**Hand-over note: powered rotary axis with chuck, after the visit to the router builder**

The customer builds small CNC routers and bench mills. Their buyers want to index work and to turn it while cutting. They need a rotary unit with a self-centring chuck, bolted to the table with its axis level. We expect 1,000 a year.

**Work**
- Round and square stock, from 2 mm bar to 30 mm, and discs up to 80 mm. Clamped by hand with one key.
- Side cuts up to 250 N at the jaws.
- 4 N m continuous at the chuck, 15 N m for short snatches.
- Endless rotation, up to 15 rpm.
- 0.05 degrees or finer per full motor step; lost motion at the chuck no more than 3 minutes of arc.
- Aluminium chips, wood dust and coolant mist. Grease must stay in.

**Room**
- With the jaws open: 140 mm high above the table, 140 mm wide, 280 mm long, motor included.
- 8 kg at most, because one person lifts it on and off.

**It must fit**
- Table: M8 T-bolts, in slots 30 mm apart that run across the axis.
- Motor: the stepper they already stock. NEMA 23, 57 mm square, 56 mm long, 1.8 degrees a step, 1.2 N m at 3 A, keyed 8 mm shaft, 21 mm long. Pilot 38.1 mm, up to 2 mm high; four holes on a 47.14 mm square. Their 24 V drivers have adjustable current.
- Chucks: buyers own other plain-back 100 mm chucks (recess 72 x 3.5 mm, three M8 on an 84 mm circle) and want to swap them without stripping the unit.

**Money and shop**
Works cost should stay under 350 euros, motor included. We are a machine shop. Our finest gear hob is module 0.5, and there is no budget for casting patterns or dies.

---

## What the cuts ask of the axis

A 1.8 degree motor needs at least 36:1 to step 0.05 degrees. Keeping the motor below about 1,000 rpm at 15 rpm output caps the ratio near 67:1. I take 50:1, which gives 0.036 degrees a step and 750 motor rpm at full speed.

A 250 N cut on the rim of an 80 mm disc is 250 x 0.04 = 10 N m, inside the 15 N m snatch. The same force at the jaws also tries to tip the spindle, so torque and side load get separate paths.

## Fifty to one in a short, straight line

A worm drive sets the motor crosswise. Half the 70 mm housing plus the motor is 35 + 56 = 91 mm on one side, and the open jaws need 61 mm on the other. That makes 152 mm against 140. A single belt stage at 36:1, with 12 teeth of 3 mm pitch on the small pulley, needs a wheel 413 mm across.

A planetary gear fits in line. But 3 minutes of arc at a 17 mm tooth radius is only 0.015 mm of play, which the four meshes of two stages would have to share.

I choose a strain wave gear, which has a single mesh. A thin cup with 100 teeth is bent oval into a fixed ring with 102, so one cam turn moves the cup back by two teeth: 50:1, reversed. A bought reducer would bring its own casing and output bearing, which the cost aim would pay for twice. The gear therefore goes straight into the housing.

## Teeth finer than our hobs

At module 0.5 the 102-tooth ring has a 51 mm pitch circle, and with screws outside that it needs a rear bore of about 63 mm, which runs into the motor's screw holes. These teeth are about module 0.35. The cup's are spark-eroded all at once with a ring electrode; the ring's are broached.

The cup is 34CrNiMo6, 34 mm in bore, with a 0.2 mm wall. At 15 N m the wall shear is 15,000 / (2π x 17.1² x 0.2) = 41 MPa. Bending is the harder duty, because the rim flexes at every motor turn. Its roots have a 0.3 mm radius. The cup bends as a cone, so the ring's gaps deepen toward its mouth in three steps.

## A cam that finds its own centre

The motor pilot, the adapter and the gear ring each have 0.02 mm of diametral room, up to 0.03 mm off centre together. The mesh has at most 0.008 mm of radial play. A cam fixed to the shaft would load one side, so it floats 0.15 mm each way on its hub and is driven through a bronze Oldham ring.

That ring costs some lost motion: 0.03/11 + 0.03/9 = 0.006 rad at the motor, or 25 seconds of arc at the chuck.

The mesh costs more. With cams all of one size it would have 0.015 mm of radial play, and 2 x 0.015 x tan 28° / 17.8 = 0.0009 rad, or 3.1 minutes, is over the limit by itself. So the cams are ground in size steps, and one is matched to each flexible bearing, cup and ring, leaving at most 0.008 mm. This costs gauging time.

## Keeping side load out of the cup

Two 25 x 42 x 9 angular contact bearings carry the C45 spindle, back to back, with centres 31 mm apart. With 250 N at the jaw tips, 111.5 mm ahead of the front bearing, the rear one sees 250 x 111.5 / 31 = 0.9 kN. Side by side it would see 3.1 kN. Spindle bending at the 24.4 mm undercut is about 19 MPa.

The cup is clamped to the spindle's tail and carries torque but no side load. Six M4 screws at 4.5 N m hold 6 x 5.6 kN x 0.15 x 8.5 mm = 43 N m by friction, with two spring pins beside them.

## One aluminium block

The housing is milled from sawn 6061, since a casting needs a pattern. Its volume is about 0.6 litres; in iron it would add 2.7 kg and break the 8 kg limit. All seats are bored in one chucking, so bearings, gear ring and motor share one axis.

Open jaws reach 61.4 mm from the axis, so the axis must lie between 61.4 and 78.6 mm above the table. I set it at 65. Three open slots in each foot match the table's 30 mm pitch.

## A chuck that grips square stock and comes off

Three jaws cannot centre square bar, and four independent jaws do not centre themselves. Four jaws on one scroll do both. The scroll's pitch is 6 mm, so its steepest lead angle is about 3 degrees. Greased steel slips only above about 6, so friction holds the grip. Each jaw's teeth lie a quarter pitch from the last, so dots number jaws and guides. A second set of four reverse jaws takes the discs.

Scroll, pinions and jaws are case-hardened 16MnCr5; body and cover are cast iron, cut from continuously cast bar, which needs no pattern.

A separate back plate carries the 72 mm spigot. Made in one piece with the spindle, it would need over 5 kg of 100 mm bar for about 1 kg of part.

The three M8 screws enter from behind. Turned to the top, a 13 mm head on the 84 mm circle starts 35.5 mm from the axis, and the housing stops at 35. Key and screw pass straight over the block, so the spindle stays in.

A chuck that starts with its key in place throws it. A coil spring round the key's tip therefore pushes it out of the socket when the hand lets go. The tip goes 11 mm deep. The spring has 1 mm wire, four working coils and a mean diameter of 12 mm, so its rate is 81,500 x 1⁴ / (8 x 12³ x 4) = 1.5 N/mm. It is squeezed by 13 mm at full depth and still by 2 mm when the tip is clear: 19 N falling to 3 N, against a key that weighs 0.9 N. Its end coils grip a seat behind the square. Whether it frees the key at every angle has still to be tried.

## Bought parts and cut parts

Motor, bearings, flexible bearing, locknut, seals, O-ring, circlip, shaft key, dowel, spring pins, key spring and screws are bought. Housing and jaws are milled; the other pieces are turned from bar, then milled, ground or toothed where they need it. No part needs a pattern or die.

## Putting it together

1. Scroll, pinions, retaining pins and cover go into the chuck body; the key then winds in the jaws, 1 to 4.
2. Back plate, then chuck, go on the spindle.
3. The front bearing and seal enter the housing, then the spindle, with a tube backing the inner ring.
4. The rear bearing follows, and the locknut sets the preload.
5. Cup and gear ring are screwed in from the rear.
6. The motor, carrying adapter, hub and matched cam, slides in while turning slowly, so that the teeth find their mesh.

## Check against the brief

- **Stock:** met. The jaws close to a 1.5 mm square and open to 34 mm; reverse jaws reach 92 mm.
- **Side cuts, 250 N:** met for spindle strength: 19 MPa, or 57 with a notch factor of 3, against about 250 for C45 in rotating bending. Stiffness to be tested.
- **Torque, 4 and 15 N m:** to be tested. I estimate 5.4 N m rated and 18 N m peak.
- **Endless rotation:** met, no stops. **15 rpm:** to be tested under load.
- **Step:** met, 0.036 degrees.
- **Lost motion:** not shown. Play alone takes 2.7 of the 3 minutes. The matched cam leaves 3.1 x 0.008 / 0.015 = 1.65 minutes in the mesh. The Oldham ring adds 25 seconds nominally, 65 at its loosest tolerance: 1.65 + 65 / 60 = 2.7. Wind-up of the cup and teeth under load comes on top and has to be worked out. With so little to spare, the lost motion must still be measured at the chuck before release; if it is over, the cams need finer size steps.
- **Sealing:** to be tested. Lip seals stand at both ends, with an O-ring in the rear bore.
- **Room:** met, 126.4 high, 122.7 wide, 253 long.
- **Mass:** met by estimate, about 7 kg with loose jaws and key.
- **Table, motor and chuck fits; chuck swap:** met. The 9 mm slots take M8 bolts, a 38.1 mm bore 2.2 mm deep takes the motor's pilot, and a 3 mm high spigot enters the 3.5 mm recess. The chuck screws clear the housing by 0.5 mm.
- **Cost:** not costed, so the 350 euros is not shown. It must be worked out for 1,000 a year before release, cam gauging included. The built-in gear, the separate back plate and the lack of patterns serve it.

Weak spots, of which driver current, cup fatigue, brake and guard stay open:

- At 3 A the motor could put 1.2 x 50 = 60 N m into a jammed cup, whose momentary limit I estimate at 35. The driver must be set to about 1.5 A, which gives 30 N m, and the customer has yet to agree to that.
- Cup fatigue is unproven. I estimate 250 MPa at the tooth roots. What their spark-eroded skin can bear must be worked out, and a cup run to its full life under load, before release. If it cracks, the roots must be polished.
- Oldham flanks at their tight limits would bind, so pairs are gauged.
- Fully open jaws clear the table by only 3.6 mm.
- The spindle is solid, so long bar cannot pass through.
- There is no brake to hold the chuck when the current is off. Whether the customer's machines need one is still to be asked.
- The chuck has no guard of its own, and the key must never stay in.

To be done next. It is not in the model that follows, and it holds up release: every machine that carries the unit needs a guard round its working area, with a switch that stops the cutter and all axes while it is open, so that no finger gets between turning jaws and table. The customer builds those machines, so this has to be agreed with them.

design.py (build123d, millimetres) builds the pieces and their assembly, and ends with product, the parts list, where each made piece names the folder of its shop programs. Its other words: bodies: what moves as one, the first standing still; joins: how the copies of a body hold; joints: a tree, each at 0 in the pose drawn; flexible: thin and springy; couples: gears, screws, belts and cables; order: each copy with the way it comes from, and how far; show: about six seconds of the product at work; stands: false if it is held, hung or bolted down; mounted: what a wall, door or bench holds; beside: lies by the product; bends: pressed aside as the other moves; yearly: how many are made in a year; spec: the ratings, loads, sizes and flows of such a product; harnesses: wires and cables with their ends, holds and runs, cut to length; tolerances: datums, sizes and fits that matter, by piece. Part 1 of 2:

FILE: design.py
"""CNC fourth axis: stepper motor, 50:1 strain wave gear, spindle and 100 mm four-jaw scroll chuck."""
from math import acos, asin, atan, cos, degrees, pi, radians, sin, tan

from build123d import *


PLAY = 0.05  # running fits
SNUG = 0.02  # spigots
TIGHT = 0.02  # press fits
EDGE = 0.5
BREAK = 0.3  # cut edges that a hand meets
THREAD_PITCH = {3: 0.5, 4: 0.7, 5: 0.8, 6: 1, 8: 1.25}
CLEAR = {3: 3.4, 4: 4.5, 6: 6.6, 8: 9}
COUNTERBORE = {6: (11, 6.5)}

# Housing: x runs from its front face toward the motor
LENGTH, WIDTH, HEIGHT, CENTRE, TOP_EDGE = 100, 70, 100, 65, 0.8
FOOT_W, FOOT_H = 108, 19
RELIEF_W, RELIEF_H = 40, 2  # in the sole
SLOT_W, SLOT_PITCH, SLOT_Y, SLOTS = 9, 30, 42.5, 3  # for M8 T-bolts

# Spindle, in two angular contact bearings 71905, back to back against a shoulder of the housing between them
BEARING_BORE, BEARING_D, BEARING_W, INNER_RING_D, OUTER_RING_BORE = 25, 42, 9, 31, 37.5
FRONT_BEARING_X, SHOULDER_L = 10, 22
SHOULDER_X = FRONT_BEARING_X + BEARING_W
REAR_BEARING_X = SHOULDER_X + SHOULDER_L
NUT_X = REAR_BEARING_X + BEARING_W
NUT_D, NUT_W, NUT_PITCH, NUT_SLOT = 38, 10.5, 1.5, (2, 5)  # self-locking M25 x 1.5, for a KM5 socket with end teeth; it sets the preload
SEAL_BORE, SEAL_W, SEAL_OVER, SEAL_LEAD_D = 30, 7, 0.2, 27.3  # shaft seal 30 x 42 x 7 and its lead-in, DIN 3760
FLANGE_D, FLANGE_T, NOSE_D, NOSE_L, FLANGE_CIRCLE, FLANGE_SCREWS = 48, 12, 20, 6, 37, 4
DOWEL_D, DOWEL_L, DOWEL_ANGLE = 5, 16, 45
UNDERCUT_W, UNDERCUT_D, RUN_OUT, RUN_OUT_D = 2, 24.4, 3, 22.7
PLATE_X, PLATE_T = -13, 9
SPIGOT_H = 3

# Strain wave gear, size 14, cup type
CUP_TEETH, RING_TEETH, FLANK_ANGLE, TIP_LAND, ROOT_R = 100, 102, 28, 0.2, 0.3
RATIO = CUP_TEETH / (RING_TEETH - CUP_TEETH)
FLEX_BORE, FLEX_W, FLEX_RING, WAVE = 25.5, 5, 0.6, 0.3  # flexible bearing 25.5 x 34 x 5, and how far the cam pushes it out
CUP_X, CUP_L, CUP_BORE, CUP_WALL, CUP_CORNER, CUP_LEAD = 62.5, 23, 34, 0.2, 1, 0.2
CUP_TIP, CUP_FACE, RIM_D, RIM_RAMP = 35.6, 6, 36, 1.5
BOSS_D, BOSS_T, BOSS_BORE, BOSS_CIRCLE, BOSS_SCREWS, BOSS_TAP, WASHER_T = 23, 2.5, 10, 17, 6, 9, 2
CUP_PIN_D, CUP_PIN_L, CUP_PIN_CIRCLE, CUP_PINS, CUP_PIN_ANGLE = 3, 8, 18, 2, 30  # spring pins, tight in cup and spindle
RING_D, RING_T, RING_TIP, RING_CIRCLE, RING_SCREWS, RING_TAP = 54, 6, 35.65, 48, 6, 7
RELIEF_STEPS, MESH_PLAY, TIP_ROOM = 3, 0.008, 0.08  # the play is the most that a matched cam leaves
RING_X = CUP_X + CUP_L - RING_T

# Wave generator: the cam floats on its hub through an Oldham ring, and centres itself in the mesh
CAM_X, CAM_COLLAR_D, CAM_COLLAR_T, FLOAT = RING_X + EDGE, 27, 1, 0.15
OLDHAM_T, TONGUE_H, CAM_SLOT, OLDHAM_SLOT = 3, 1.5, 5, 16
OLDHAM_PLAY, OLDHAM_BAND = 0.03, 0.012  # room in each slot, and plus or minus on each flank
CAM_TONGUE, DRIVER_FLATS = (CAM_SLOT - OLDHAM_PLAY, 22), OLDHAM_SLOT - OLDHAM_PLAY
DRIVER_D, DRIVER_T, STEM_D, STEM_L, STEM_BORE, SET_SCREW_L = 24, 5, 14, 11.5, 6, 6
CLIP_GROOVE_D, CLIP_GROOVE_W, CLIP_D, CLIP_T = 13.4, 1.1, 17.6, 1  # circlip DIN 471

# Motor adapter: its O-ring and its seal 8 x 14 x 4 on the motor's shaft keep the gear's grease in
ADAPTER_X, ADAPTER_GAP, ADAPTER_SEAT, INPUT_SEAL_D, INPUT_SEAL_W = 93.5, 0.1, 56, 14, 4
PILOT_ROOM = 2.2  # for NEMA 23 spigots up to 2 high
ADAPTER_T = LENGTH - ADAPTER_GAP - ADAPTER_X
CORD, CORD_SQUEEZED, CORD_GROOVE_W = 1.5, 1.2, 2

# Motor, NEMA 23
MOTOR_W, MOTOR_FLAT, MOTOR_L, FRONT_CAP, REAR_CAP, MOTOR_FLANGE = 57, 37, 56, 11, 10, 5
PILOT_D, PILOT_H, MOTOR_HOLES, MOTOR_TAP = 38.1, 1.6, 47.14, 10
SHAFT_D, SHAFT_L, KEY_W, KEY_L, KEY_IN_SHAFT, KEY_IN_HUB = 8, 21, 3, 12, 1.8, 1.4  # DIN 6885 key

# Chuck: z runs from its back face toward the jaws
CHUCK_D, CHUCK_L, CHUCK_BORE, CHUCK_EDGE, CHUCK_POSE = 100, 55, 22, 1, -2
RECESS_D, RECESS_H, MOUNT_CIRCLE, MOUNT_ANGLE, MOUNT_TAP = 72, 3.5, 84, 15, 13  # plain back 100, three M8
CAVITY_D, HUB_D, HUB_Z, COVER_T, COVER_CIRCLE, COVER_TAP = 70, 35, 8.5, 3, 29, 6
SLEEVE_D, NOTCH_W, SCROLL_PLAY = 42, 10, 0.04
JAWS, GUIDE_W, GUIDE_NECK, GUIDE_FLOOR = 4, 15, 9, 35.5

# Jaws: x runs outward from the nose, z from the tips of the teeth
JAW_L, JAW_W, JAW_NECK, JAW_LAND, JAW_EDGE, JAW_R, JAW_Z = 44, GUIDE_W - PLAY, 7, 1.5, 0.8, 6, 37
TOOTH_H, JAW_TEETH, FIRST_TOOTH, GROOVE_Z, GROOVE_W = 3, 6, 3, 6, 8
TREAD_Z, STEP_H = 24, 7
JAW_H = TREAD_Z + 2 * STEP_H
RISERS = {False: [(29, 30), (14, 15)], True: [(14, 30), (29, 45)]}  # (place, radius) from the lowest step up; True: reverse jaws
SERRATION_W, SERRATION_H, SERRATION_Z = 1.2, 0.6, (1.5, 4.3)
JAW_OPEN = 17  # radius of the noses at the largest grip
DOT_D, DOT_DEPTH, DOT_PITCH = 2, 0.4, 3  # one to four dots number each jaw and the floor of its guide

# Scroll: its spiral is drawn from eight centres
PITCH, RIB_W, TOOTH_PLAY, ARC_ANGLE, RIB_FROM, RIB_TO = 6, 3, 0.15, 45, -270, 585
RIB_R = JAW_R + FIRST_TOOTH + 2.5 * PITCH  # under the first jaw
TOOTH_OUTER_R, TOOTH_INNER_R = 18, 35  # the tightest and the widest turn that a jaw's tooth meets
SCROLL_D, SCROLL_BACK = 69.6, 29
SCROLL_FLOOR, SCROLL_TOP, CAVITY_TOP = JAW_Z - 0.3, JAW_Z + TOOTH_H - 0.2, JAW_Z + TOOTH_H - 0.15

# Straight bevel gears: lengths along a pinion count from the chuck's axis
PINION_TEETH, SCROLL_TEETH, PRESSURE_ANGLE, BEVEL_ROOT_R = 8, 32, 32, 0.5
PITCH_CONE, ADDENDUM_ANGLE, VEE_ANGLE = degrees(atan(PINION_TEETH / SCROLL_TEETH)), 2.9, 4.6
PINION_Z, PINION_ANGLE, PINION_D, PINION_END, PINION_NECK = 21, 45, 20, 49, 12
PINION_MOUTH = 22.6  # the countersink breaks the bore's edge all round the curved rim
TOE, HEEL, HEAD_FROM, PIVOT_D, PIVOT_END = 23, 34, 36, 8, 13
SQUARE, SOCKET_DEPTH, SOCKET_PILOT = 8, 10, 8.2
PIN_AT, PIN_OFF, PIN_D, PIN_THREAD, PIN_L, PIN_SLOT = 42, 9.6, 4, 6, 28, (1, 1.5)
PIN_TAP, PIN_HOLE, PIN_HOLE_DEPTH = PIN_THREAD + 2, 4.2, PIN_L + 2

# Chuck key
SHANK_D, SHANK_L, TIP_L, BAR_D, BAR_L, BAR_Z = 14, 60, 16, 7.5, 105, 8
SPRING_SEAT_D, SPRING_SEAT_L, SPRING_L, WIRE_D, SPRING_COILS = 11.2, 3, 21, 1, 4  # longer than seat and tip, so it pushes the key right out
TIP_LEAD, CENTRE_HOLE = 2.2, 4.5  # the cone on the tip runs into the flats, and finds the socket
BAR_SEAT_L, BAR_TIGHT = 12, 0.05  # the bar is tight only inside the shank

UP = (Align.CENTER, Align.CENTER, Align.MIN)
DOWN = (Align.CENTER, Align.CENTER, Align.MAX)


def polar(r, angle):
    return Vector(r, 0).rotate(Axis.Z, angle)


def chamfered(outline):
    """The (diameter, z) corners of a half section; a third number chamfers that corner."""
    corners = []
    for before, (d, z, *size), after in zip(outline[-1:] + outline, outline, outline[1:] + outline):
        ways = [Vector((other[0] - d) / 2, other[1] - z).normalized() * size[0] for other in (before, after) if size]
        corners += [(d + 2 * way.X, z + way.Y) for way in ways] or [(d, z)]
    return corners


def turned(outline):
    """Revolves a half section about Z."""
    with BuildSketch(Plane.XZ) as section:
        Polygon(*[(d / 2, z) for d, z in chamfered(outline)], align=None)
    revolve(section.sketch, Axis.Z)


def ring(outside, bore, height, edge=0.3):
    return [(bore, 0, edge), (outside, 0, edge), (outside, height, edge), (bore, height, edge)]


def drill_depth(size, depth):
    return depth + 3 * THREAD_PITCH[size]


def tapped(size, depth):
    """A blind thread over its core hole, down the -Z of each current location."""
    Cylinder(size / 2, depth, align=DOWN, mode=Mode.SUBTRACT)
    Cylinder((size - THREAD_PITCH[size]) / 2, drill_depth(size, depth), align=DOWN, mode=Mode.SUBTRACT)


def facing_down(z):
    return Location((0, 0, z), (180, 0, 0))


def along(x):
    """A place on the axis, with Z toward the motor and X up."""
    return Plane((x, 0, CENTRE), x_dir=(0, 0, 1), z_dir=(1, 0, 0)).location


# ---- Housing and spindle

BEARING_SEAT = BEARING_D - TIGHT  # N7: the rings stay tight in the warm block
HOUSING_BORES = [(BEARING_SEAT, 0, SHOULDER_X), (OUTER_RING_BORE, SHOULDER_X, REAR_BEARING_X), (BEARING_SEAT, REAR_BEARING_X, NUT_X),
                 (BEARING_D + 0.2, NUT_X, RING_X), (RING_D, RING_X, ADAPTER_X), (ADAPTER_SEAT, ADAPTER_X, LENGTH)]
SLOT_XS = [LENGTH / 2 + (k - (SLOTS - 1) / 2) * SLOT_PITCH for k in range(SLOTS)]


def make_housing():
    with BuildPart() as housing:
        with BuildSketch(Plane.YZ) as section:
            Rectangle(WIDTH, HEIGHT, align=(Align.CENTER, Align.MIN))
            chamfer(section.vertices().group_by(Axis.Y)[-1], TOP_EDGE)
            Rectangle(FOOT_W, FOOT_H, align=(Align.CENTER, Align.MIN))
            Rectangle(RELIEF_W, RELIEF_H, align=(Align.CENTER, Align.MIN), mode=Mode.SUBTRACT)
        extrude(amount=LENGTH)
        with BuildSketch():
            with Locations(*[(x, side * FOOT_W / 2) for x in SLOT_XS for side in (1, -1)]):
                SlotCenterToCenter(FOOT_W - 2 * SLOT_Y, SLOT_W, rotation=90)
        extrude(amount=FOOT_H, mode=Mode.SUBTRACT)
        top_edges = housing.edges().filter_by(Axis.X).filter_by_position(Axis.Z, CENTRE, HEIGHT)
        chamfer([edge for edge in housing.edges() - top_edges if not edge.is_interior], BREAK)
        for d, start, end in HOUSING_BORES:
            with Locations(along(start)):
                Cylinder(d / 2, end - start, align=UP, mode=Mode.SUBTRACT)
        rims = housing.edges().filter_by(GeomType.CIRCLE).group_by(Axis.X)
        chamfer(rims[0] + rims[-1], EDGE)  # lead-ins for the seals
        with Locations(along(RING_X)), PolarLocations(RING_CIRCLE / 2, RING_SCREWS):
            tapped(3, RING_TAP)
        with Locations(along(LENGTH)), GridLocations(MOTOR_HOLES, MOTOR_HOLES, 2, 2):
            tapped(4, MOTOR_TAP)
    return housing.part


# The spindle's z is the housing's x.
FLANGE_BACK, TAIL_END = PLATE_X + FLANGE_T, CUP_X + BOSS_T + 1.5
THREAD_FROM = NUT_X - EDGE + RUN_OUT
SEAT_D, SLIDING_SEAT_D, CUP_PILOT_D = BEARING_BORE + 0.01, BEARING_BORE - 0.005, BOSS_BORE - 0.01  # k5 in front, h5 for the ring that the nut moves, g6
CUP_PIN_DEPTH = CUP_PIN_L - BOSS_T
SPINDLE = [(0, PLATE_X - NOSE_L), (NOSE_D - SNUG, PLATE_X - NOSE_L, EDGE), (NOSE_D - SNUG, PLATE_X), (FLANGE_D, PLATE_X, EDGE),
           (FLANGE_D, FLANGE_BACK, EDGE), (SEAL_BORE, FLANGE_BACK), (SEAL_BORE, SEAL_W), (SEAL_LEAD_D, FRONT_BEARING_X),
           (UNDERCUT_D, FRONT_BEARING_X), (UNDERCUT_D, FRONT_BEARING_X + UNDERCUT_W), (SEAT_D, FRONT_BEARING_X + UNDERCUT_W),
           (SEAT_D, SHOULDER_X), (SLIDING_SEAT_D, SHOULDER_X + 1), (SLIDING_SEAT_D, NUT_X - EDGE, EDGE), (RUN_OUT_D, NUT_X - EDGE),
           (RUN_OUT_D, THREAD_FROM), (BEARING_BORE, THREAD_FROM), (BEARING_BORE, CUP_X, (BEARING_BORE - BOSS_D) / 2), (CUP_PILOT_D, CUP_X),
           (CUP_PILOT_D, TAIL_END, EDGE), (0, TAIL_END)]


def make_spindle():
    with BuildPart() as spindle:
        turned(SPINDLE)
        with PolarLocations(FLANGE_CIRCLE / 2, FLANGE_SCREWS):
            Hole(6 / 2)
        with Locations(facing_down(PLATE_X)), Locations(polar(FLANGE_CIRCLE / 2, DOWEL_ANGLE)):
            Hole((DOWEL_D - TIGHT) / 2, FLANGE_T)
        with Locations((0, 0, CUP_X)):
            with PolarLocations(BOSS_CIRCLE / 2, BOSS_SCREWS):
                tapped(4, BOSS_TAP)
            with PolarLocations(CUP_PIN_CIRCLE / 2, CUP_PINS, CUP_PIN_ANGLE):
                Hole(CUP_PIN_D / 2, CUP_PIN_DEPTH + EDGE)
    return spindle.part


def make_sleeve(outline):
    with BuildPart() as sleeve:
        turned(outline)
    return sleeve.part


# The back plate is drawn in the chuck's frame.
BACK_PLATE = [(NOSE_D, -PLATE_T, EDGE), (CHUCK_D, -PLATE_T, EDGE), (CHUCK_D, 0, EDGE), (RECESS_D - SNUG, 0),
              (RECESS_D - SNUG, SPIGOT_H, EDGE), (NOSE_D, SPIGOT_H, EDGE)]


def make_back_plate():
    with BuildPart() as plate:
        turned(BACK_PLATE)
        with PolarLocations(MOUNT_CIRCLE / 2, 3, MOUNT_ANGLE):
            Hole(CLEAR[8] / 2)
        with Locations((0, 0, SPIGOT_H)):
            with PolarLocations(FLANGE_CIRCLE / 2, FLANGE_SCREWS):
                CounterBoreHole(CLEAR[6] / 2, COUNTERBORE[6][0] / 2, COUNTERBORE[6][1])
            with Locations(polar(FLANGE_CIRCLE / 2, DOWEL_ANGLE)):
                Hole((DOWEL_D + SNUG) / 2)
    return plate.part


# ---- Strain wave gear

def tooth_corners(teeth, lift, radii):
    """Corners of a ring of the cup's teeth, lifted outward, where their flanks reach the given radii."""
    half = lambda r: degrees(asin((TIP_LAND / 2 + (CUP_TIP / 2 + lift - r) * tan(radians(FLANK_ANGLE))) / r))
    return [polar(r, 360 * k / teeth + side * half(r)) for k in range(teeth) for r, side in radii]


CUP_D, TEETH_FROM = CUP_BORE + 2 * CUP_WALL, CUP_L - CUP_FACE
VEE_R = (TIP_LAND / 2 + CUP_TIP / 2 * tan(radians(FLANK_ANGLE))) / (tan(radians(FLANK_ANGLE)) + sin(pi / CUP_TEETH))  # where two flanks would meet
CUP_OUTLINE = tooth_corners(CUP_TEETH, 0, [(VEE_R, -1), (CUP_TIP / 2, -1), (CUP_TIP / 2, 1)])
# The cup bends as a cone from its diaphragm, so the ring's gaps deepen toward its mouth: in broached steps, for a tapered hobbing
RELIEF_ZS = [k * RING_T / RELIEF_STEPS for k in range(RELIEF_STEPS)]
LIFTS = [WAVE * (TEETH_FROM + z + RING_T / RELIEF_STEPS - BOSS_T) / (CAM_X + FLEX_W / 2 - CUP_X - BOSS_T) + MESH_PLAY for z in RELIEF_ZS]


def ring_outline(lift):
    mouth, root = RING_TIP / 2 - 0.05, CUP_TIP / 2 + lift + TIP_ROOM
    return tooth_corners(RING_TEETH, lift, [(mouth, -1), (root, -1), (root, 1), (mouth, 1)])


def make_flexspline():
    """Round, as made; the wave generator bends its rim oval. The cone in its mouth leads the flexible bearing in."""
    back = BOSS_T - CUP_WALL
    outline = [(BOSS_BORE, 0, EDGE), (BOSS_D, 0), (BOSS_D, back), (CUP_D, back), (CUP_D, TEETH_FROM - RIM_RAMP), (RIM_D, TEETH_FROM), (RIM_D, CUP_L),
               (CUP_BORE + 2 * CUP_LEAD, CUP_L), (CUP_BORE, CUP_L - EDGE), (CUP_BORE, BOSS_T), (BOSS_BORE, BOSS_T)]
    with BuildPart() as cup:
        with BuildSketch(Plane.XZ) as section:
            Polygon(*[(d / 2, z) for d, z in chamfered(outline)], align=None)
            for d, z, r in ((CUP_D, back, CUP_CORNER + CUP_WALL), (CUP_BORE, BOSS_T, CUP_CORNER), (BOSS_D, back, CUP_CORNER)):
                fillet(section.vertices().sort_by_distance((d / 2, z))[0], r)
        revolve(axis=Axis.Z)
        with BuildSketch() as teeth:
            Polygon(*CUP_OUTLINE, align=None)
            fillet(teeth.vertices().sort_by_distance((0, 0))[:CUP_TEETH], ROOT_R)
        extrude(amount=CUP_L, mode=Mode.INTERSECT)
        with PolarLocations(BOSS_CIRCLE / 2, BOSS_SCREWS):
            Hole(CLEAR[4] / 2)
        with PolarLocations(CUP_PIN_CIRCLE / 2, CUP_PINS, CUP_PIN_ANGLE):
            Hole(CUP_PIN_D / 2)
    return cup.part


CLAMP_WASHER = ring(BOSS_D, BOSS_BORE + 0.2, WASHER_T)
CIRCULAR_SPLINE = [(RING_TIP, 0, 0.2), (RING_D - SNUG, 0, EDGE), (RING_D - SNUG, RING_T, EDGE), (RING_TIP, RING_T, 0.2)]


def make_clamp_washer():
    with BuildPart() as washer:
        turned(CLAMP_WASHER)
        with PolarLocations(BOSS_CIRCLE / 2, BOSS_SCREWS):
            Hole(CLEAR[4] / 2)
    return washer.part


def make_circular_spline():
    with BuildPart() as spline:
        turned(CIRCULAR_SPLINE)
        for z, lift in zip(RELIEF_ZS, LIFTS):
            with BuildSketch(Plane.XY.offset(z)):
                Polygon(*ring_outline(lift), align=None)
            extrude(amount=RING_T, mode=Mode.SUBTRACT)
        with PolarLocations(RING_CIRCLE / 2, RING_SCREWS):
            Hole(CLEAR[3] / 2)
    return spline.part


def oval(d, mode=Mode.ADD):
    Ellipse(d / 2 + WAVE, d / 2 - WAVE, mode=mode)


# Cam, Oldham ring and hub share one frame, with the flexible bearing from z = 0.
CAM_BORE, SLOT_DEPTH, DRIVER_Z = STEM_D + 2 * FLOAT, TONGUE_H + 0.1, FLEX_W + OLDHAM_T
STEM_END, CLIP_Z, SHAFT_END, SET_SCREW_Z = DRIVER_Z - STEM_L, -CAM_COLLAR_T - PLAY - CLIP_T, LENGTH - SHAFT_L - CAM_X, DRIVER_Z + DRIVER_T / 2
OLDHAM_RING = [(CAM_BORE, FLEX_W - TONGUE_H), (CAM_COLLAR_D, FLEX_W - TONGUE_H), (CAM_COLLAR_D, DRIVER_Z, 0.3), (CAM_BORE, DRIVER_Z, 0.3)]
DRIVE_HUB = [(STEM_BORE, STEM_END), (STEM_D, STEM_END, 0.3), (STEM_D, CLIP_Z), (CLIP_GROOVE_D, CLIP_Z), (CLIP_GROOVE_D, CLIP_Z + CLIP_GROOVE_W),
             (STEM_D, CLIP_Z + CLIP_GROOVE_W), (STEM_D, DRIVER_Z - TONGUE_H), (DRIVER_D, DRIVER_Z - TONGUE_H), (DRIVER_D, DRIVER_Z + DRIVER_T),
             (SHAFT_D, DRIVER_Z + DRIVER_T, 0.3), (SHAFT_D, SHAFT_END), (STEM_BORE, SHAFT_END)]


def make_wave_cam():
    """The collar holds the bearing against the pull of the cup; the slot lies on the unloaded short axis."""
    with BuildPart() as cam:
        with BuildSketch():
            oval(FLEX_BORE + TIGHT)
        extrude(amount=FLEX_W)
        Cylinder(CAM_COLLAR_D / 2, CAM_COLLAR_T, align=DOWN)
        Hole(CAM_BORE / 2)
        with Locations((0, 0, FLEX_W)):
            Box(CAM_SLOT, CAM_COLLAR_D, SLOT_DEPTH, align=DOWN, mode=Mode.SUBTRACT)
    return cam.part


def make_oldham_ring():
    """Its tongue slides in the cam, and its slot, square to that, on the hub's flats. Its rim is the bearing's other stop."""
    with BuildPart() as oldham:
        turned(OLDHAM_RING)
        with BuildSketch(Plane.XY.offset(FLEX_W)):
            Circle(CAM_COLLAR_D)
            Rectangle(*CAM_TONGUE, mode=Mode.SUBTRACT)
        extrude(amount=-TONGUE_H, mode=Mode.SUBTRACT)
        with Locations((0, 0, DRIVER_Z)):
            Box(2 * CAM_COLLAR_D, OLDHAM_SLOT, SLOT_DEPTH, align=DOWN, mode=Mode.SUBTRACT)
    return oldham.part


def make_drive_hub():
    """The step in its bore seats on the end of the motor's shaft, and so sets the cam's depth in the cup."""
    with BuildPart() as hub:
        turned(DRIVE_HUB)
        with Locations(*[(0, side * DRIVER_FLATS, DRIVER_Z) for side in (1, -1)]):
            Box(DRIVER_D, DRIVER_FLATS, TONGUE_H, align=DOWN, mode=Mode.SUBTRACT)
        with Locations((0, 0, STEM_END)):
            Box(SHAFT_D / 2 + KEY_IN_HUB, KEY_W + SNUG, STEM_L + DRIVER_T, align=(Align.MIN, Align.CENTER, Align.MIN), mode=Mode.SUBTRACT)
        with Locations(*[Rot(0, 0, a) * Pos(0, 0, SET_SCREW_Z) * Rot(0, 90, 0) for a in (0, 90)]):
            Cylinder(3 / 2, DRIVER_D, align=UP, mode=Mode.SUBTRACT)
    return hub.part


ADAPTER_D, PILOT_FLOOR = ADAPTER_SEAT - SNUG, ADAPTER_T - PILOT_ROOM
CORD_GROOVE = (ADAPTER_SEAT - 2 * CORD_SQUEEZED, (ADAPTER_T - CORD_GROOVE_W) / 2, (ADAPTER_T + CORD_GROOVE_W) / 2)
ADAPTER = [(INPUT_SEAL_D, 0, 0.3), (ADAPTER_D, 0, 0.3), (ADAPTER_D, ADAPTER_T, 0.3), (PILOT_D, ADAPTER_T, 0.3), (PILOT_D, PILOT_FLOOR), (INPUT_SEAL_D, PILOT_FLOOR)]


def make_adapter():
    """Centres the motor. It is captive on the shaft behind the hub, and comes out with the motor."""
    root, start, end = CORD_GROOVE
    with BuildPart() as adapter:
        turned(ADAPTER)
        with BuildSketch(Plane.XY.offset(start)):
            Circle(ADAPTER_SEAT)
            Circle(root / 2, mode=Mode.SUBTRACT)
        extrude(amount=end - start, mode=Mode.SUBTRACT)
    return adapter.part


# ---- Chuck

TONGUE_FROM, TONGUE_TO = JAW_Z + GROOVE_Z + PLAY / 2, JAW_Z + GROOVE_Z + GROOVE_W - PLAY / 2
PINION_PLACES = [Rot(0, 0, PINION_ANGLE + a) * Pos(0, 0, PINION_Z) * Rot(0, 90, 0) for a in (0, 180)]
PIN_PLACES = [Rot(0, 0, PINION_ANGLE + a) * Pos(PIN_AT, PIN_OFF) for a in (0, 180)]
GUIDE_DOTS = [polar(CHUCK_D / 2 - (k + 1) * DOT_PITCH, 360 * n / JAWS) for n in range(JAWS) for k in range(n + 1)]
CHUCK_BODY = [(CHUCK_BORE, HUB_Z), (HUB_D - SCROLL_PLAY, HUB_Z), (HUB_D - SCROLL_PLAY, CAVITY_TOP), (CAVITY_D, CAVITY_TOP), (CAVITY_D, RECESS_H),
              (RECESS_D, RECESS_H), (RECESS_D, 0, EDGE), (CHUCK_D, 0, EDGE), (CHUCK_D, CHUCK_L, CHUCK_EDGE), (CHUCK_BORE, CHUCK_L)]


def make_chuck_body():
    with BuildPart() as body:
        turned(CHUCK_BODY)
        with BuildSketch(Plane.XZ, Plane.YZ):
            with Locations((0, GUIDE_FLOOR)):
                Rectangle(GUIDE_W, CHUCK_L, align=(Align.CENTER, Align.MIN))
            with Locations((0, TONGUE_FROM)):
                Rectangle(GUIDE_W, TONGUE_TO - TONGUE_FROM, align=(Align.CENTER, Align.MIN), mode=Mode.SUBTRACT)
                Rectangle(GUIDE_NECK, GROOVE_W, align=(Align.CENTER, Align.MIN))
            with Locations((0, CHUCK_L - BREAK / 2)):
                Trapezoid(GUIDE_W + 2 * BREAK, BREAK, 45, rotation=180)
        extrude(amount=CHUCK_D, both=True, mode=Mode.SUBTRACT)
        rim = body.faces().filter_by(GeomType.CYLINDER).sort_by(SortBy.AREA)[-1]
        chamfer(rim.edges().filter_by(GeomType.LINE).filter_by_position(Axis.Z, GUIDE_FLOOR, CHUCK_L), BREAK)
        with Locations((0, 0, GUIDE_FLOOR)), Locations(*GUIDE_DOTS):
            Cylinder(DOT_D / 2, DOT_DEPTH, align=DOWN, mode=Mode.SUBTRACT)
        with Locations(*PINION_PLACES):
            Cylinder(PIVOT_D / 2, TOE, align=UP, mode=Mode.SUBTRACT)
            with Locations((0, 0, CHUCK_D / 2)):
                CounterSinkHole(PINION_D / 2, PINION_MOUTH / 2, CHUCK_D / 2 - TOE, 90)
        with Locations(*[place * facing_down(0) for place in PIN_PLACES]):
            tapped(5, PIN_TAP)
            Hole(PIN_HOLE / 2, PIN_HOLE_DEPTH)
        with Locations(facing_down(0)), PolarLocations(MOUNT_CIRCLE / 2, 3, -MOUNT_ANGLE):
            tapped(8, MOUNT_TAP)
        with Locations(facing_down(HUB_Z)), PolarLocations(COVER_CIRCLE / 2, 3, -MOUNT_ANGLE):
            tapped(3, COVER_TAP)
    return body.part


def spiral_arcs(off, start=RIB_FROM, end=RIB_TO):
    """Centre, radius and first angle of each arc of the spiral that runs off outside the middle of the rib."""
    reach = PITCH * ARC_ANGLE / 720 / sin(radians(ARC_ANGLE / 2))
    return [(polar(reach, a + ARC_ANGLE / 2 + 90), RIB_R + off + PITCH * (a + ARC_ANGLE / 2) / 360, a) for a in range(start, end, ARC_ANGLE)]


def scroll_tip_z(d):
    return PINION_Z + d / 2 * tan(radians(PITCH_CONE - ADDENDUM_ANGLE))


VEE_LINE = Plane((0, 0, PINION_Z), x_dir=(0, 1, 0), z_dir=(cos(radians(PITCH_CONE + VEE_ANGLE)), 0, sin(radians(PITCH_CONE + VEE_ANGLE))))
SCROLL = [(HUB_D, SCROLL_BACK, 0.3), (2 * TOE - 2, SCROLL_BACK), (2 * TOE, scroll_tip_z(2 * TOE)), (SCROLL_D, scroll_tip_z(SCROLL_D)),
          (SCROLL_D, SCROLL_FLOOR), (HUB_D, SCROLL_FLOOR)]


def make_scroll():
    with BuildPart(mode=Mode.PRIVATE) as gap:
        with BuildSketch(VEE_LINE.offset(TOE - 3)) as vee:
            half = 6 * tan(radians(PRESSURE_ANGLE))
            Polygon((0, 0), (-half, -6), (half, -6), align=None)
            fillet(vee.vertices().sort_by(Axis.Y)[-1], BEVEL_ROOT_R)
            with Locations((0, -6)):
                Rectangle(2 * half, 2, mode=Mode.SUBTRACT)
        extrude(amount=HEEL - TOE + 8)
    with BuildPart() as scroll:
        turned(SCROLL)
        with PolarLocations(0, SCROLL_TEETH, PINION_ANGLE):
            add(gap.part, mode=Mode.SUBTRACT)
        with BuildSketch(Plane.XY.offset(SCROLL_FLOOR)):
            with BuildLine():
                inner, outer = [[CenterArc(c, r, a, ARC_ANGLE) for c, r, a in spiral_arcs(side * RIB_W / 2)] for side in (-1, 1)]
                TangentArc(inner[0] @ 0, outer[0] @ 0, tangent=-(inner[0] % 0))
                TangentArc(inner[-1] @ 1, outer[-1] @ 1, tangent=inner[-1] % 1)
            make_face()
            Circle(SCROLL_D / 2, mode=Mode.INTERSECT)
        extrude(amount=SCROLL_TOP - SCROLL_FLOOR, dir=(0, 0, 1))
    return scroll.part


def pinion_gap(z):
    """The section of one gap between two spherical involute flanks, z from the apex."""
    pitch = radians(PITCH_CONE)
    base = asin(sin(pitch) * cos(radians(PRESSURE_ANGLE)))
    unwound = lambda cone: acos(cos(cone) / cos(base)) / sin(base) - acos(tan(base) / tan(cone))
    cones = [base + 0.002, pitch, pitch + radians(ADDENDUM_ANGLE + 0.2)]
    flank = [polar(z * tan(c), 90 / PINION_TEETH + degrees(unwound(c) - unwound(pitch))) for c in cones]
    other = [Vector(p.X, -p.Y) for p in flank]
    with BuildSketch(Plane.XY.offset(z)) as section:
        with BuildLine():
            ThreePointArc(*flank)
            ThreePointArc(flank[0], (flank[0].X - 0.9 * flank[0].Y, 0), other[0])
            ThreePointArc(*other)
            Polyline(flank[-1], (1.2 * flank[-1].X, 0), other[-1])
        make_face()
    return section.sketch


TIP_SLOPE = 2 * tan(radians(PITCH_CONE + ADDENDUM_ANGLE))
HEAD_D, PIN_GROOVE_D, PIN_GROOVE_W = PINION_D - PLAY, 2 * PIN_OFF - PIN_D - 0.2, PIN_D + 0.15
PIN_GROOVE_FROM, PIN_GROOVE_TO = PIN_AT - PIN_GROOVE_W / 2, PIN_AT + PIN_GROOVE_W / 2
PINION = [(0, PIVOT_END), (PIVOT_D - PLAY, PIVOT_END, EDGE), (PIVOT_D - PLAY, TOE), (TOE * TIP_SLOPE, TOE), (HEAD_D, HEAD_D / TIP_SLOPE),
          (HEAD_D, HEEL), (PINION_NECK, HEEL), (PINION_NECK, HEAD_FROM), (HEAD_D, HEAD_FROM), (HEAD_D, PIN_GROOVE_FROM),
          (PIN_GROOVE_D, PIN_GROOVE_FROM), (PIN_GROOVE_D, PIN_GROOVE_TO), (HEAD_D, PIN_GROOVE_TO), (HEAD_D, PINION_END, EDGE), (0, PINION_END)]


def make_pinion():
    with BuildPart(mode=Mode.PRIVATE) as gap:
        loft([pinion_gap(TOE - 1), pinion_gap(HEEL + 1)])
    with BuildPart() as pinion:
        turned(PINION)
        with PolarLocations(0, PINION_TEETH, 180 / PINION_TEETH):
            add(gap.part, mode=Mode.SUBTRACT)
        with Locations((0, 0, PINION_END)):
            Box(SQUARE, SQUARE, SOCKET_DEPTH, align=DOWN, mode=Mode.SUBTRACT)
            Cylinder(SOCKET_PILOT / 2, SOCKET_DEPTH + 1, align=DOWN, mode=Mode.SUBTRACT)
    return pinion.part


RETAINING_PIN = [(0, 0), (5, 0, EDGE), (5, PIN_THREAD - EDGE), (PIN_D - 0.1, PIN_THREAD), (PIN_D - 0.1, PIN_L, EDGE), (0, PIN_L)]
SLEEVE_TOP, SLEEVE_BORE = SCROLL_BACK - PLAY, HUB_D + 0.5
CHUCK_COVER = [(CHUCK_BORE, HUB_Z - COVER_T), (CAVITY_D - 0.3, HUB_Z - COVER_T, 0.3), (CAVITY_D - 0.3, HUB_Z, 0.3), (SLEEVE_D, HUB_Z),
               (SLEEVE_D, SLEEVE_TOP, 0.3), (SLEEVE_BORE, SLEEVE_TOP, 0.3), (SLEEVE_BORE, HUB_Z), (CHUCK_BORE, HUB_Z)]


def make_retaining_pin():
    with BuildPart() as pin:
        turned(RETAINING_PIN)
        Box(5, *PIN_SLOT, align=UP, mode=Mode.SUBTRACT)
    return pin.part


def make_chuck_cover():
    """Its sleeve keeps the scroll on its seat."""
    with BuildPart() as cover:
        turned(CHUCK_COVER)
        with Locations(Location((0, 0, PINION_Z - NOTCH_W / 2), (0, 0, PINION_ANGLE))):
            Box(CAVITY_D, NOTCH_W, SCROLL_BACK, align=UP, mode=Mode.SUBTRACT)
        with PolarLocations(COVER_CIRCLE / 2, 3, MOUNT_ANGLE):
            Hole(CLEAR[3] / 2)
    return cover.part


TOOTH_W, TOOTH_Y = PITCH - RIB_W - TOOTH_PLAY, PITCH / (2 * pi)
BEVEL_L = (JAW_W - JAW_LAND) / 2
NOSE_SERRATIONS = {False: [TREAD_Z + k * STEP_H + z for k in (0, 1) for z in SERRATION_Z], True: [TREAD_Z - STEP_H + z for z in SERRATION_Z]}


def tooth_places(number):
    """Each jaw's teeth lie a quarter pitch beyond those of the one before."""
    return [FIRST_TOOTH + PITCH * (k + (number - 1) / JAWS) for k in range(JAW_TEETH)]


def jaw_dots(number):
    return [(JAW_L - DOT_PITCH + EDGE, (k - (number - 1) / 2) * DOT_PITCH) for k in range(number)]


def make_jaw(number=1, reverse=False):
    with BuildPart() as jaw:
        with BuildSketch() as plan:
            Polygon((0, -JAW_LAND / 2), (BEVEL_L, -JAW_W / 2), (JAW_L, -JAW_W / 2), (JAW_L, JAW_W / 2), (BEVEL_L, JAW_W / 2), (0, JAW_LAND / 2), align=None)
            chamfer(plan.vertices().group_by(Axis.X)[-1], JAW_EDGE)
        extrude(amount=JAW_H)
        with BuildSketch():
            add(plan.sketch)
            for x in tooth_places(number):
                with BuildSketch(mode=Mode.SUBTRACT):
                    with Locations((x + TOOTH_W / 2 - TOOTH_OUTER_R, TOOTH_Y)):
                        Circle(TOOTH_OUTER_R)
                    with Locations((x - TOOTH_W / 2 - TOOTH_INNER_R, TOOTH_Y)):
                        Circle(TOOTH_INNER_R, mode=Mode.SUBTRACT)
        extrude(amount=TOOTH_H, mode=Mode.SUBTRACT)
        with Locations(*jaw_dots(number)):
            Cylinder(DOT_D / 2, TOOTH_H + DOT_DEPTH, align=UP, mode=Mode.SUBTRACT)
        with Locations(*[(JAW_L / 2, side * (JAW_NECK + JAW_W) / 2, GROOVE_Z) for side in (1, -1)]):
            Box(JAW_L, JAW_W, GROOVE_W, align=UP, mode=Mode.SUBTRACT)
        for k, (x, r) in enumerate(RISERS[reverse]):
            cuts = [(0, 0, JAW_H)] + [(SERRATION_H, z, SERRATION_W) for z in SERRATION_Z]
            for depth, z, height in cuts:
                with BuildSketch(Plane.XY.offset(TREAD_Z + k * STEP_H + z)), Locations((x - r, 0)):
                    if reverse:
                        Circle(r + depth)
                    else:
                        Circle(r + JAW_L)
                        Circle(r - depth, mode=Mode.SUBTRACT)
                extrude(amount=height, mode=Mode.SUBTRACT)
        with Locations(*[(0, 0, z) for z in NOSE_SERRATIONS[reverse]]):
            Box(2 * SERRATION_H, JAW_W, SERRATION_W, align=UP, mode=Mode.SUBTRACT)
    return jaw.part


TIP_D, TIP_SQUARE = 10.5, SQUARE - 0.2
SPRING_Z, SPRING_BORE = SHANK_L - TIP_L - SPRING_SEAT_L, SPRING_SEAT_D - TIGHT
KEY_SHANK = [(0, CENTRE_HOLE / 2), (CENTRE_HOLE, 0), (SHANK_D, 0, 1), (SHANK_D, SPRING_Z, EDGE), (SPRING_SEAT_D, SPRING_Z),
             (SPRING_SEAT_D, SHANK_L - TIP_L - EDGE), (TIP_D, SHANK_L - TIP_L),
             (TIP_D, SHANK_L, TIP_LEAD), (0, SHANK_L)]
ARM_D, BAR_SEAT_D, BAR_SEAT_FROM, BAR_SEAT_TO = BAR_D - PLAY, BAR_D + BAR_TIGHT, (BAR_L - BAR_SEAT_L) / 2, (BAR_L + BAR_SEAT_L) / 2
KEY_BAR = [(0, 0), (ARM_D, 0, EDGE), (ARM_D, BAR_SEAT_FROM - 1), (BAR_SEAT_D, BAR_SEAT_FROM), (BAR_SEAT_D, BAR_SEAT_TO), (ARM_D, BAR_SEAT_TO + 1),
           (ARM_D, BAR_L, EDGE), (0, BAR_L)]


def make_key_shank():
    with BuildPart() as shank:
        turned(KEY_SHANK)
        with BuildSketch(Plane.XY.offset(SHANK_L)):
            Circle(SHANK_D)
            Rectangle(TIP_SQUARE, TIP_SQUARE, mode=Mode.SUBTRACT)
        extrude(amount=-TIP_L, mode=Mode.SUBTRACT)
        with Locations(Location((0, 0, BAR_Z), (0, 90, 0))):
            Hole(BAR_D / 2)
    return shank.part


def make_key_bar():
    with BuildPart() as bar:
        turned(KEY_BAR)
    return bar.part


# ---- Bought parts

def motor_section():
    with BuildSketch() as section:
        Rectangle(MOTOR_W, MOTOR_FLAT)
        Rectangle(MOTOR_FLAT, MOTOR_W)
        corners = section.vertices().sort_by_distance((0, 0))
        fillet(corners[:4], 4.5)
        chamfer(section.vertices().sort_by_distance((0, 0))[-8:], 1)
    return section.sketch


def make_motor_front():
    with BuildPart() as cap:
        extrude(motor_section(), FRONT_CAP)
        with BuildSketch():
            RectangleRounded(MOTOR_W, MOTOR_W, 4)
            with GridLocations(MOTOR_HOLES, MOTOR_HOLES, 2, 2):
                Circle(5 / 2, mode=Mode.SUBTRACT)
        extrude(amount=MOTOR_FLANGE)
        Cylinder((PILOT_D - SNUG) / 2, PILOT_H, align=DOWN)
        Hole((SHAFT_D + PLAY) / 2)
    return cap.part


def make_motor_stator():
    with BuildPart() as stator:
        extrude(motor_section(), MOTOR_L - FRONT_CAP - REAR_CAP)
        Hole((SHAFT_D + PLAY) / 2)
    return stator.part


def make_motor_rear():
    with BuildPart() as cap:
        extrude(motor_section(), REAR_CAP)
        Hole((SHAFT_D + PLAY) / 2, REAR_CAP / 2)
    return cap.part


KEY_PLACE = Location((SHAFT_D / 2 - KEY_IN_SHAFT, 0, KEY_L / 2 + 1.5 - SHAFT_L), (0, 90, 0))


def make_shaft_key():
    with BuildPart() as key:
        with BuildSketch():
            SlotOverall(KEY_L, KEY_W)
        extrude(amount=KEY_W)
    return key.part


def make_motor_shaft():
    with BuildPart() as shaft:
        with Locations((0, 0, -SHAFT_L)):
            Cylinder((SHAFT_D - 0.01) / 2, SHAFT_L + MOTOR_L - REAR_CAP / 2 - EDGE, align=UP)
        chamfer(shaft.edges().sort_by(Axis.Z)[0], 0.3)
        with Locations(KEY_PLACE):
            add(make_shaft_key(), mode=Mode.SUBTRACT)
    return shaft.part


def make_bearing_outer():
    """The outer ring with the balls and cage."""
    with BuildPart() as outer:
        turned(ring(BEARING_D, OUTER_RING_BORE - 1, BEARING_W))
        with Locations((0, 0, 1)):
            Cylinder(OUTER_RING_BORE / 2, BEARING_W - 2, align=UP)
        Hole((INNER_RING_D + 0.1) / 2)
    return outer.part


def make_flexible_inner():
    """The inner ring with its balls and cage, oval as it sits on the cam."""
    with BuildPart() as inner:
        with BuildSketch():
            oval(FLEX_BORE + 2 * FLEX_RING)
            oval(FLEX_BORE, Mode.SUBTRACT)
        extrude(amount=FLEX_W)
        with BuildSketch(Plane.XY.offset(1)):
            oval(CUP_BORE - 2 * FLEX_RING - PLAY)
            oval(FLEX_BORE, Mode.SUBTRACT)
        extrude(amount=FLEX_W - 2)
    return inner.part


def make_flexible_outer():
    """Round, as sold: it turns with the cup, and the balls bend both."""
    race = CUP_BORE - 2 * FLEX_RING
    return make_sleeve([(CUP_BORE, 0, 0.2), (CUP_BORE, FLEX_W, 0.2), (race - 0.4, FLEX_W), (race - 0.4, FLEX_W - 1), (race, FLEX_W - 1),
                        (race, 1), (race - 0.4, 1), (race - 0.4, 0)])


def make_lip_seal(bore, outside, width):
    """Open toward +Z."""
    r, h = (outside - bore) / 12, width / 7
    return make_sleeve([(bore + r, 0), (outside + SEAL_OVER, 0), (outside + SEAL_OVER, width, EDGE * r), (outside - 3 * r, width), (outside - 3 * r, 1.5 * h),
                        (bore + 4 * r, 1.5 * h), (bore + 4 * r, 6 * h), (bore + r, 6 * h), (bore - 0.4, 5 * h), (bore + r, 2 * h)])


def make_locknut():
    depth, width = NUT_SLOT
    with BuildPart() as nut:
        turned([(BEARING_BORE, 0), (INNER_RING_D, 0), (NUT_D, 2), (NUT_D, NUT_W, EDGE), (BEARING_BORE, NUT_W)])
        with PolarLocations(NUT_D / 2, 4):
            Box(2 * depth, width, NUT_W, align=UP, mode=Mode.SUBTRACT)
    return nut.part


def make_slit_ring(outside, bore, height, slit):
    """A circlip or a spring pin, as fitted."""
    with BuildPart() as part:
        Cylinder(outside / 2, height, align=UP)
        Hole(bore / 2)
        Box(outside, slit, height, align=(Align.MAX, Align.CENTER, Align.MIN), mode=Mode.SUBTRACT)
    return part.part


def make_screw(size, length, head_d, head_h, key):
    with BuildPart() as screw:
        Cylinder(head_d / 2, head_h, align=UP)
        chamfer(screw.edges().sort_by(Axis.Z)[-1], size / 10)
        Cylinder(size / 2, length, align=DOWN)
        with BuildSketch(Plane.XY.offset(head_h)):
            RegularPolygon(key / 2, 6, major_radius=False)
        extrude(amount=-0.55 * head_h, mode=Mode.SUBTRACT)
    return screw.part


def make_set_screw():
    with BuildPart() as screw:
        Cylinder(3 / 2, SET_SCREW_L, align=DOWN)
        chamfer(screw.edges().sort_by(Axis.Z)[0], 0.35)
        with BuildSketch():
            RegularPolygon(1.5 / 2, 6, major_radius=False)
        extrude(amount=-2, mode=Mode.SUBTRACT)
    return screw.part


def make_key_spring():
    """A coil spring, as fitted: a sleeve with a tilted slot for each half turn between its coils."""
    pitch, mean_d = (SPRING_L - 2 * WIRE_D) / (SPRING_COILS + 1), SPRING_BORE + WIRE_D
    tilt, first = degrees(atan(pitch / 2 / mean_d)), 1.5 * WIRE_D + 0.75 * pitch
    with BuildPart() as spring:
        turned(ring(SPRING_BORE + 2 * WIRE_D, SPRING_BORE, SPRING_L))
        with Locations(*[Pos(0, 0, first + k * pitch / 2) * Rot(0, 0, 180 * k) * Rot(0, tilt, 0) for k in range(2 * SPRING_COILS)]):
            Box(1.5 * mean_d, mean_d, pitch - WIRE_D, align=(Align.CENTER, Align.MIN, Align.CENTER), mode=Mode.SUBTRACT)
    return spring.part


# ---- Assembly

CHUCK = Plane((PLATE_X - PLATE_T, 0, CENTRE), x_dir=(0, 0, 1), z_dir=(-1, 0, 0)).location * Rot(0, 0, CHUCK_POSE)
OUTPUT = along(0) * Rot(0, 0, -CHUCK_POSE)
CAM, MOTOR = along(CAM_X), along(LENGTH)
JAW_PLACES = [CHUCK * Rot(0, 0, 360 * k / JAWS) * Pos(JAW_R, 0, JAW_Z) for k in range(JAWS)]
KEY_ON_BENCH = Pos(-144, -60, SHANK_D / 2) * Rot(0, 0, -41) * Rot(-90, 0, 0) * Pos(0, 0, -BAR_Z)


def lying(x, y, heading, side):
    """A loose jaw on its side, with its middle at x, y."""
    return Pos(x, y, JAW_W / 2) * Rot(0, 0, heading) * Rot(side, 0, 0) * Pos(-JAW_L / 2, 0, -JAW_H / 2)


def on_circle(place, d, count, start=0):
    return [place * spot for spot in PolarLocations(d / 2, count, start, rotate=False)]

if __name__ == "__main__":
    m3x12, m4x12 = make_screw(3, 12, 5.5, 3, 2.5), make_screw(4, 12, 7, 4, 3)
    m6x16, m8x20, button = make_screw(6, 16, 10, 6, 5), make_screw(8, 20, 13, 8, 6), make_screw(3, 8, 5.7, 1.65, 2)
    bearing_inner, bearing_outer = make_sleeve(ring(INNER_RING_D, BEARING_BORE, BEARING_W)), make_bearing_outer()
    pinion, pin, set_screw, cup_pin = make_pinion(), make_retaining_pin(), make_set_screw(), make_slit_ring(CUP_PIN_D, CUP_PIN_D - 1.2, CUP_PIN_L, 0.3)
    assembly = Compound(children=[
        Location() * make_housing(),  # Housing-1
        OUTPUT * make_spindle(),  # Spindle-1
        along(0) * make_lip_seal(SEAL_BORE, BEARING_D, SEAL_W),  # Lip seal-1
        *[along(x) * bearing_inner for x in (FRONT_BEARING_X, REAR_BEARING_X)],  # Bearing inner ring
        *[along(x) * bearing_outer for x in (FRONT_BEARING_X, REAR_BEARING_X)],  # Bearing outer ring
        along(NUT_X) * make_locknut(),  # Locknut-1
        *[p * cup_pin for p in on_circle(OUTPUT * Pos(0, 0, CUP_X - CUP_PIN_DEPTH), CUP_PIN_CIRCLE, CUP_PINS, CUP_PIN_ANGLE)],  # Cup pin
        OUTPUT * Pos(0, 0, CUP_X) * make_flexspline(),  # Flexspline-1
        OUTPUT * Pos(0, 0, CUP_X + BOSS_T) * make_clamp_washer(),  # Clamp washer-1
        *[p * m4x12 for p in on_circle(OUTPUT * Pos(0, 0, CUP_X + BOSS_T + WASHER_T), BOSS_CIRCLE, BOSS_SCREWS)],  # Cup screw
        along(RING_X) * make_circular_spline(),  # Circular spline-1
        *[p * m3x12 for p in on_circle(along(RING_X + RING_T), RING_CIRCLE, RING_SCREWS)],  # Spline screw
        CAM * make_wave_cam(),  # Wave cam-1
        CAM * make_oldham_ring(),  # Oldham ring-1
        CAM * make_drive_hub(),  # Drive hub-1
        CAM * Pos(0, 0, CLIP_Z) * make_slit_ring(CLIP_D, CLIP_GROOVE_D, CLIP_T, 2),  # Circlip-1
        CAM * make_flexible_inner(),  # Flexible bearing inner-1
        CAM * make_flexible_outer(),  # Flexible bearing outer-1
        *[CAM * Rot(0, 0, a) * Pos(r + SET_SCREW_L, 0, SET_SCREW_Z) * Rot(0, 90, 0) * set_screw for a, r in ((0, SHAFT_D / 2 - KEY_IN_SHAFT + KEY_W), (90, SHAFT_D / 2))],  # Set screw
        MOTOR * KEY_PLACE * make_shaft_key(),  # Shaft key-1
        along(ADAPTER_X) * make_adapter(),  # Motor adapter-1
        along(ADAPTER_X + ADAPTER_T / 2) * Torus((ADAPTER_SEAT - CORD) / 2, CORD / 2),  # Bore O-ring-1
        along(ADAPTER_X) * facing_down(INPUT_SEAL_W) * make_lip_seal(SHAFT_D, INPUT_SEAL_D, INPUT_SEAL_W),  # Input seal-1
        MOTOR * make_motor_front(),  # Motor front cap-1
        MOTOR * Pos(0, 0, FRONT_CAP) * make_motor_stator(),  # Motor stator-1
        MOTOR * Pos(0, 0, MOTOR_L - REAR_CAP) * make_motor_rear(),  # Motor rear cap-1
        MOTOR * make_motor_shaft(),  # Motor shaft-1
        *[MOTOR * Pos(0, 0, MOTOR_FLANGE) * p * m4x12 for p in GridLocations(MOTOR_HOLES, MOTOR_HOLES, 2, 2)],  # Motor screw
        CHUCK * make_back_plate(),  # Back plate-1
        CHUCK * Pos(polar(FLANGE_CIRCLE / 2, DOWEL_ANGLE)) * Pos(0, 0, -PLATE_T - DOWEL_L / 2) * Cylinder(DOWEL_D / 2, DOWEL_L, align=UP),  # Dowel-1
        *[p * m6x16 for p in on_circle(CHUCK * Pos(0, 0, SPIGOT_H - COUNTERBORE[6][1]), FLANGE_CIRCLE, FLANGE_SCREWS)],  # Plate screw
        *[p * m8x20 for p in on_circle(CHUCK * facing_down(-PLATE_T), MOUNT_CIRCLE, 3, -MOUNT_ANGLE)],  # Chuck screw
        CHUCK * make_chuck_body(),  # Chuck body-1
        CHUCK * make_scroll(),  # Scroll-1
        *[CHUCK * p * pinion for p in PINION_PLACES],  # Pinion
        *[CHUCK * p * Pos(0, 0, 1) * pin for p in PIN_PLACES],  # Retaining pin
        CHUCK * make_chuck_cover(),  # Chuck cover-1
        *[p * button for p in on_circle(CHUCK * facing_down(HUB_Z - COVER_T), COVER_CIRCLE, 3, -MOUNT_ANGLE)],  # Cover screw
        JAW_PLACES[0] * make_jaw(1),  # Jaw 1-1
        JAW_PLACES[1] * make_jaw(2),  # Jaw 2-1
        JAW_PLACES[2] * make_jaw(3),  # Jaw 3-1
        JAW_PLACES[3] * make_jaw(4),  # Jaw 4-1
        lying(-140, -8, 137, -90) * make_jaw(1, True),  # Reverse jaw 1-1
        lying(-80, -88, -67, -90) * make_jaw(2, True),  # Reverse jaw 2-1
        lying(-183, -72, 66, -90) * make_jaw(3, True),  # Reverse jaw 3-1
        lying(-140, -114, 233, 90) * make_jaw(4, True),  # Reverse jaw 4-1
        KEY_ON_BENCH * make_key_shank(),  # Key shank-1
        KEY_ON_BENCH * Location((-BAR_L / 2, 0, BAR_Z), (0, 90, 0)) * make_key_bar(),  # Key bar-1
        KEY_ON_BENCH * Pos(0, 0, SPRING_Z) * make_key_spring(),  # Key spring-1
    ])


def copies(name, count):
    return [f"{name}-{k + 1}" for k in range(count)]


def made(name, material, finish, **more):
    return {name: {"folder": name.lower().replace(" ", "_"), "material": material, "finish": finish, **more}}


def way(place):
    return [round(v, 6) for v in place.z_axis.direction]


def flanks(x, y, top):
    """Two opposite faces of the Oldham coupling, finished in one set-up and gauged."""
    return [{"at": [side * x, side * y, top - TONGUE_H / 2], "place": OLDHAM_BAND} for side in (1, -1)]


TONGUE_Y = (CAM_BORE + CAM_TONGUE[1]) / 4
ALUMINIUM, C45, ALLOY, CASE = "aluminium 6061-T6", "steel C45", "alloy steel 42CrMo4", "case-hardening steel 16MnCr5"
CUP_STEEL, BRONZE = "alloy steel 34CrNiMo6", "phosphor bronze"
STEPPER = "stepper motor NEMA 23, 57 x 56, 1.8 deg, 1.2 Nm, 3 A, 24 V, four leads, keyed 8 mm shaft"
ANGULAR, FLEXIBLE = "angular contact ball bearing 71905 AC, 25 x 42 x 9", "flexible ball bearing 25.5 x 34 x 5"
FRONT, REAR = [-1, 0, 0], [1, 0, 0]
NUMBERS = range(1, JAWS + 1)
JAW_WAYS = [way(p * Rot(0, 90, 0)) for p in JAW_PLACES]
PINION_WAYS = [way(CHUCK * p) for p in PINION_PLACES]
# The jaws meet at the inner end. The outer end is the largest grip and no stop: winding on frees them for the reverse set
JAW_RANGE = [JAW_LAND / 2 - JAW_R, JAW_OPEN - JAW_R]
SCROLL_RANGE = [-360 * s / PITCH for s in reversed(JAW_RANGE)]
KEY_RANGE = [-a * SCROLL_TEETH / PINION_TEETH for a in reversed(SCROLL_RANGE)]

product = {
    "name": "CNC fourth axis, 50:1 strain wave gear, 100 mm four-jaw chuck",
    "yearly": 1000,
    "pieces": {
        **made("Housing", ALUMINIUM, "aluminium"), **made("Motor adapter", ALUMINIUM, "aluminium"),
        **made("Spindle", C45, "steel", threads=[{"male": True, "d": BEARING_BORE, "pitch": NUT_PITCH, "from": [0, 0, THREAD_FROM], "to": [0, 0, CUP_X]}]),
        **made("Back plate", C45, "steel"), **made("Clamp washer", C45, "steel"), **made("Wave cam", C45, "steel"),
        **made("Drive hub", C45, "steel"), **made("Oldham ring", BRONZE, "bronze"),
        **made("Flexspline", CUP_STEEL, "steel", flexible=True), **made("Circular spline", ALLOY, "steel"),
        **made("Chuck body", "cast iron", "steel"), **made("Chuck cover", "cast iron", "cast iron"),
        **made("Scroll", CASE, "steel"), **made("Pinion", CASE, "steel"),
        **made("Retaining pin", C45, "blackened steel", threads=[{"male": True, "d": 5, "pitch": 0.8, "from": [0, 0, 0], "to": [0, 0, PIN_THREAD]}]),
        **{name: piece for n in NUMBERS for kind in ("Jaw", "Reverse jaw") for name, piece in made(f"{kind} {n}", CASE, "steel").items()},
        **made("Key shank", ALLOY, "blackened steel"), **made("Key bar", C45, "blackened steel"),
        "Motor front cap": {"bought": STEPPER, "material": "aluminium", "finish": "aluminium", "grams": 80},
        "Motor stator": {"bought": STEPPER, "material": "steel", "finish": "#33373c paint", "grams": 520},
        "Motor rear cap": {"bought": STEPPER, "material": "aluminium", "finish": "aluminium", "grams": 60},
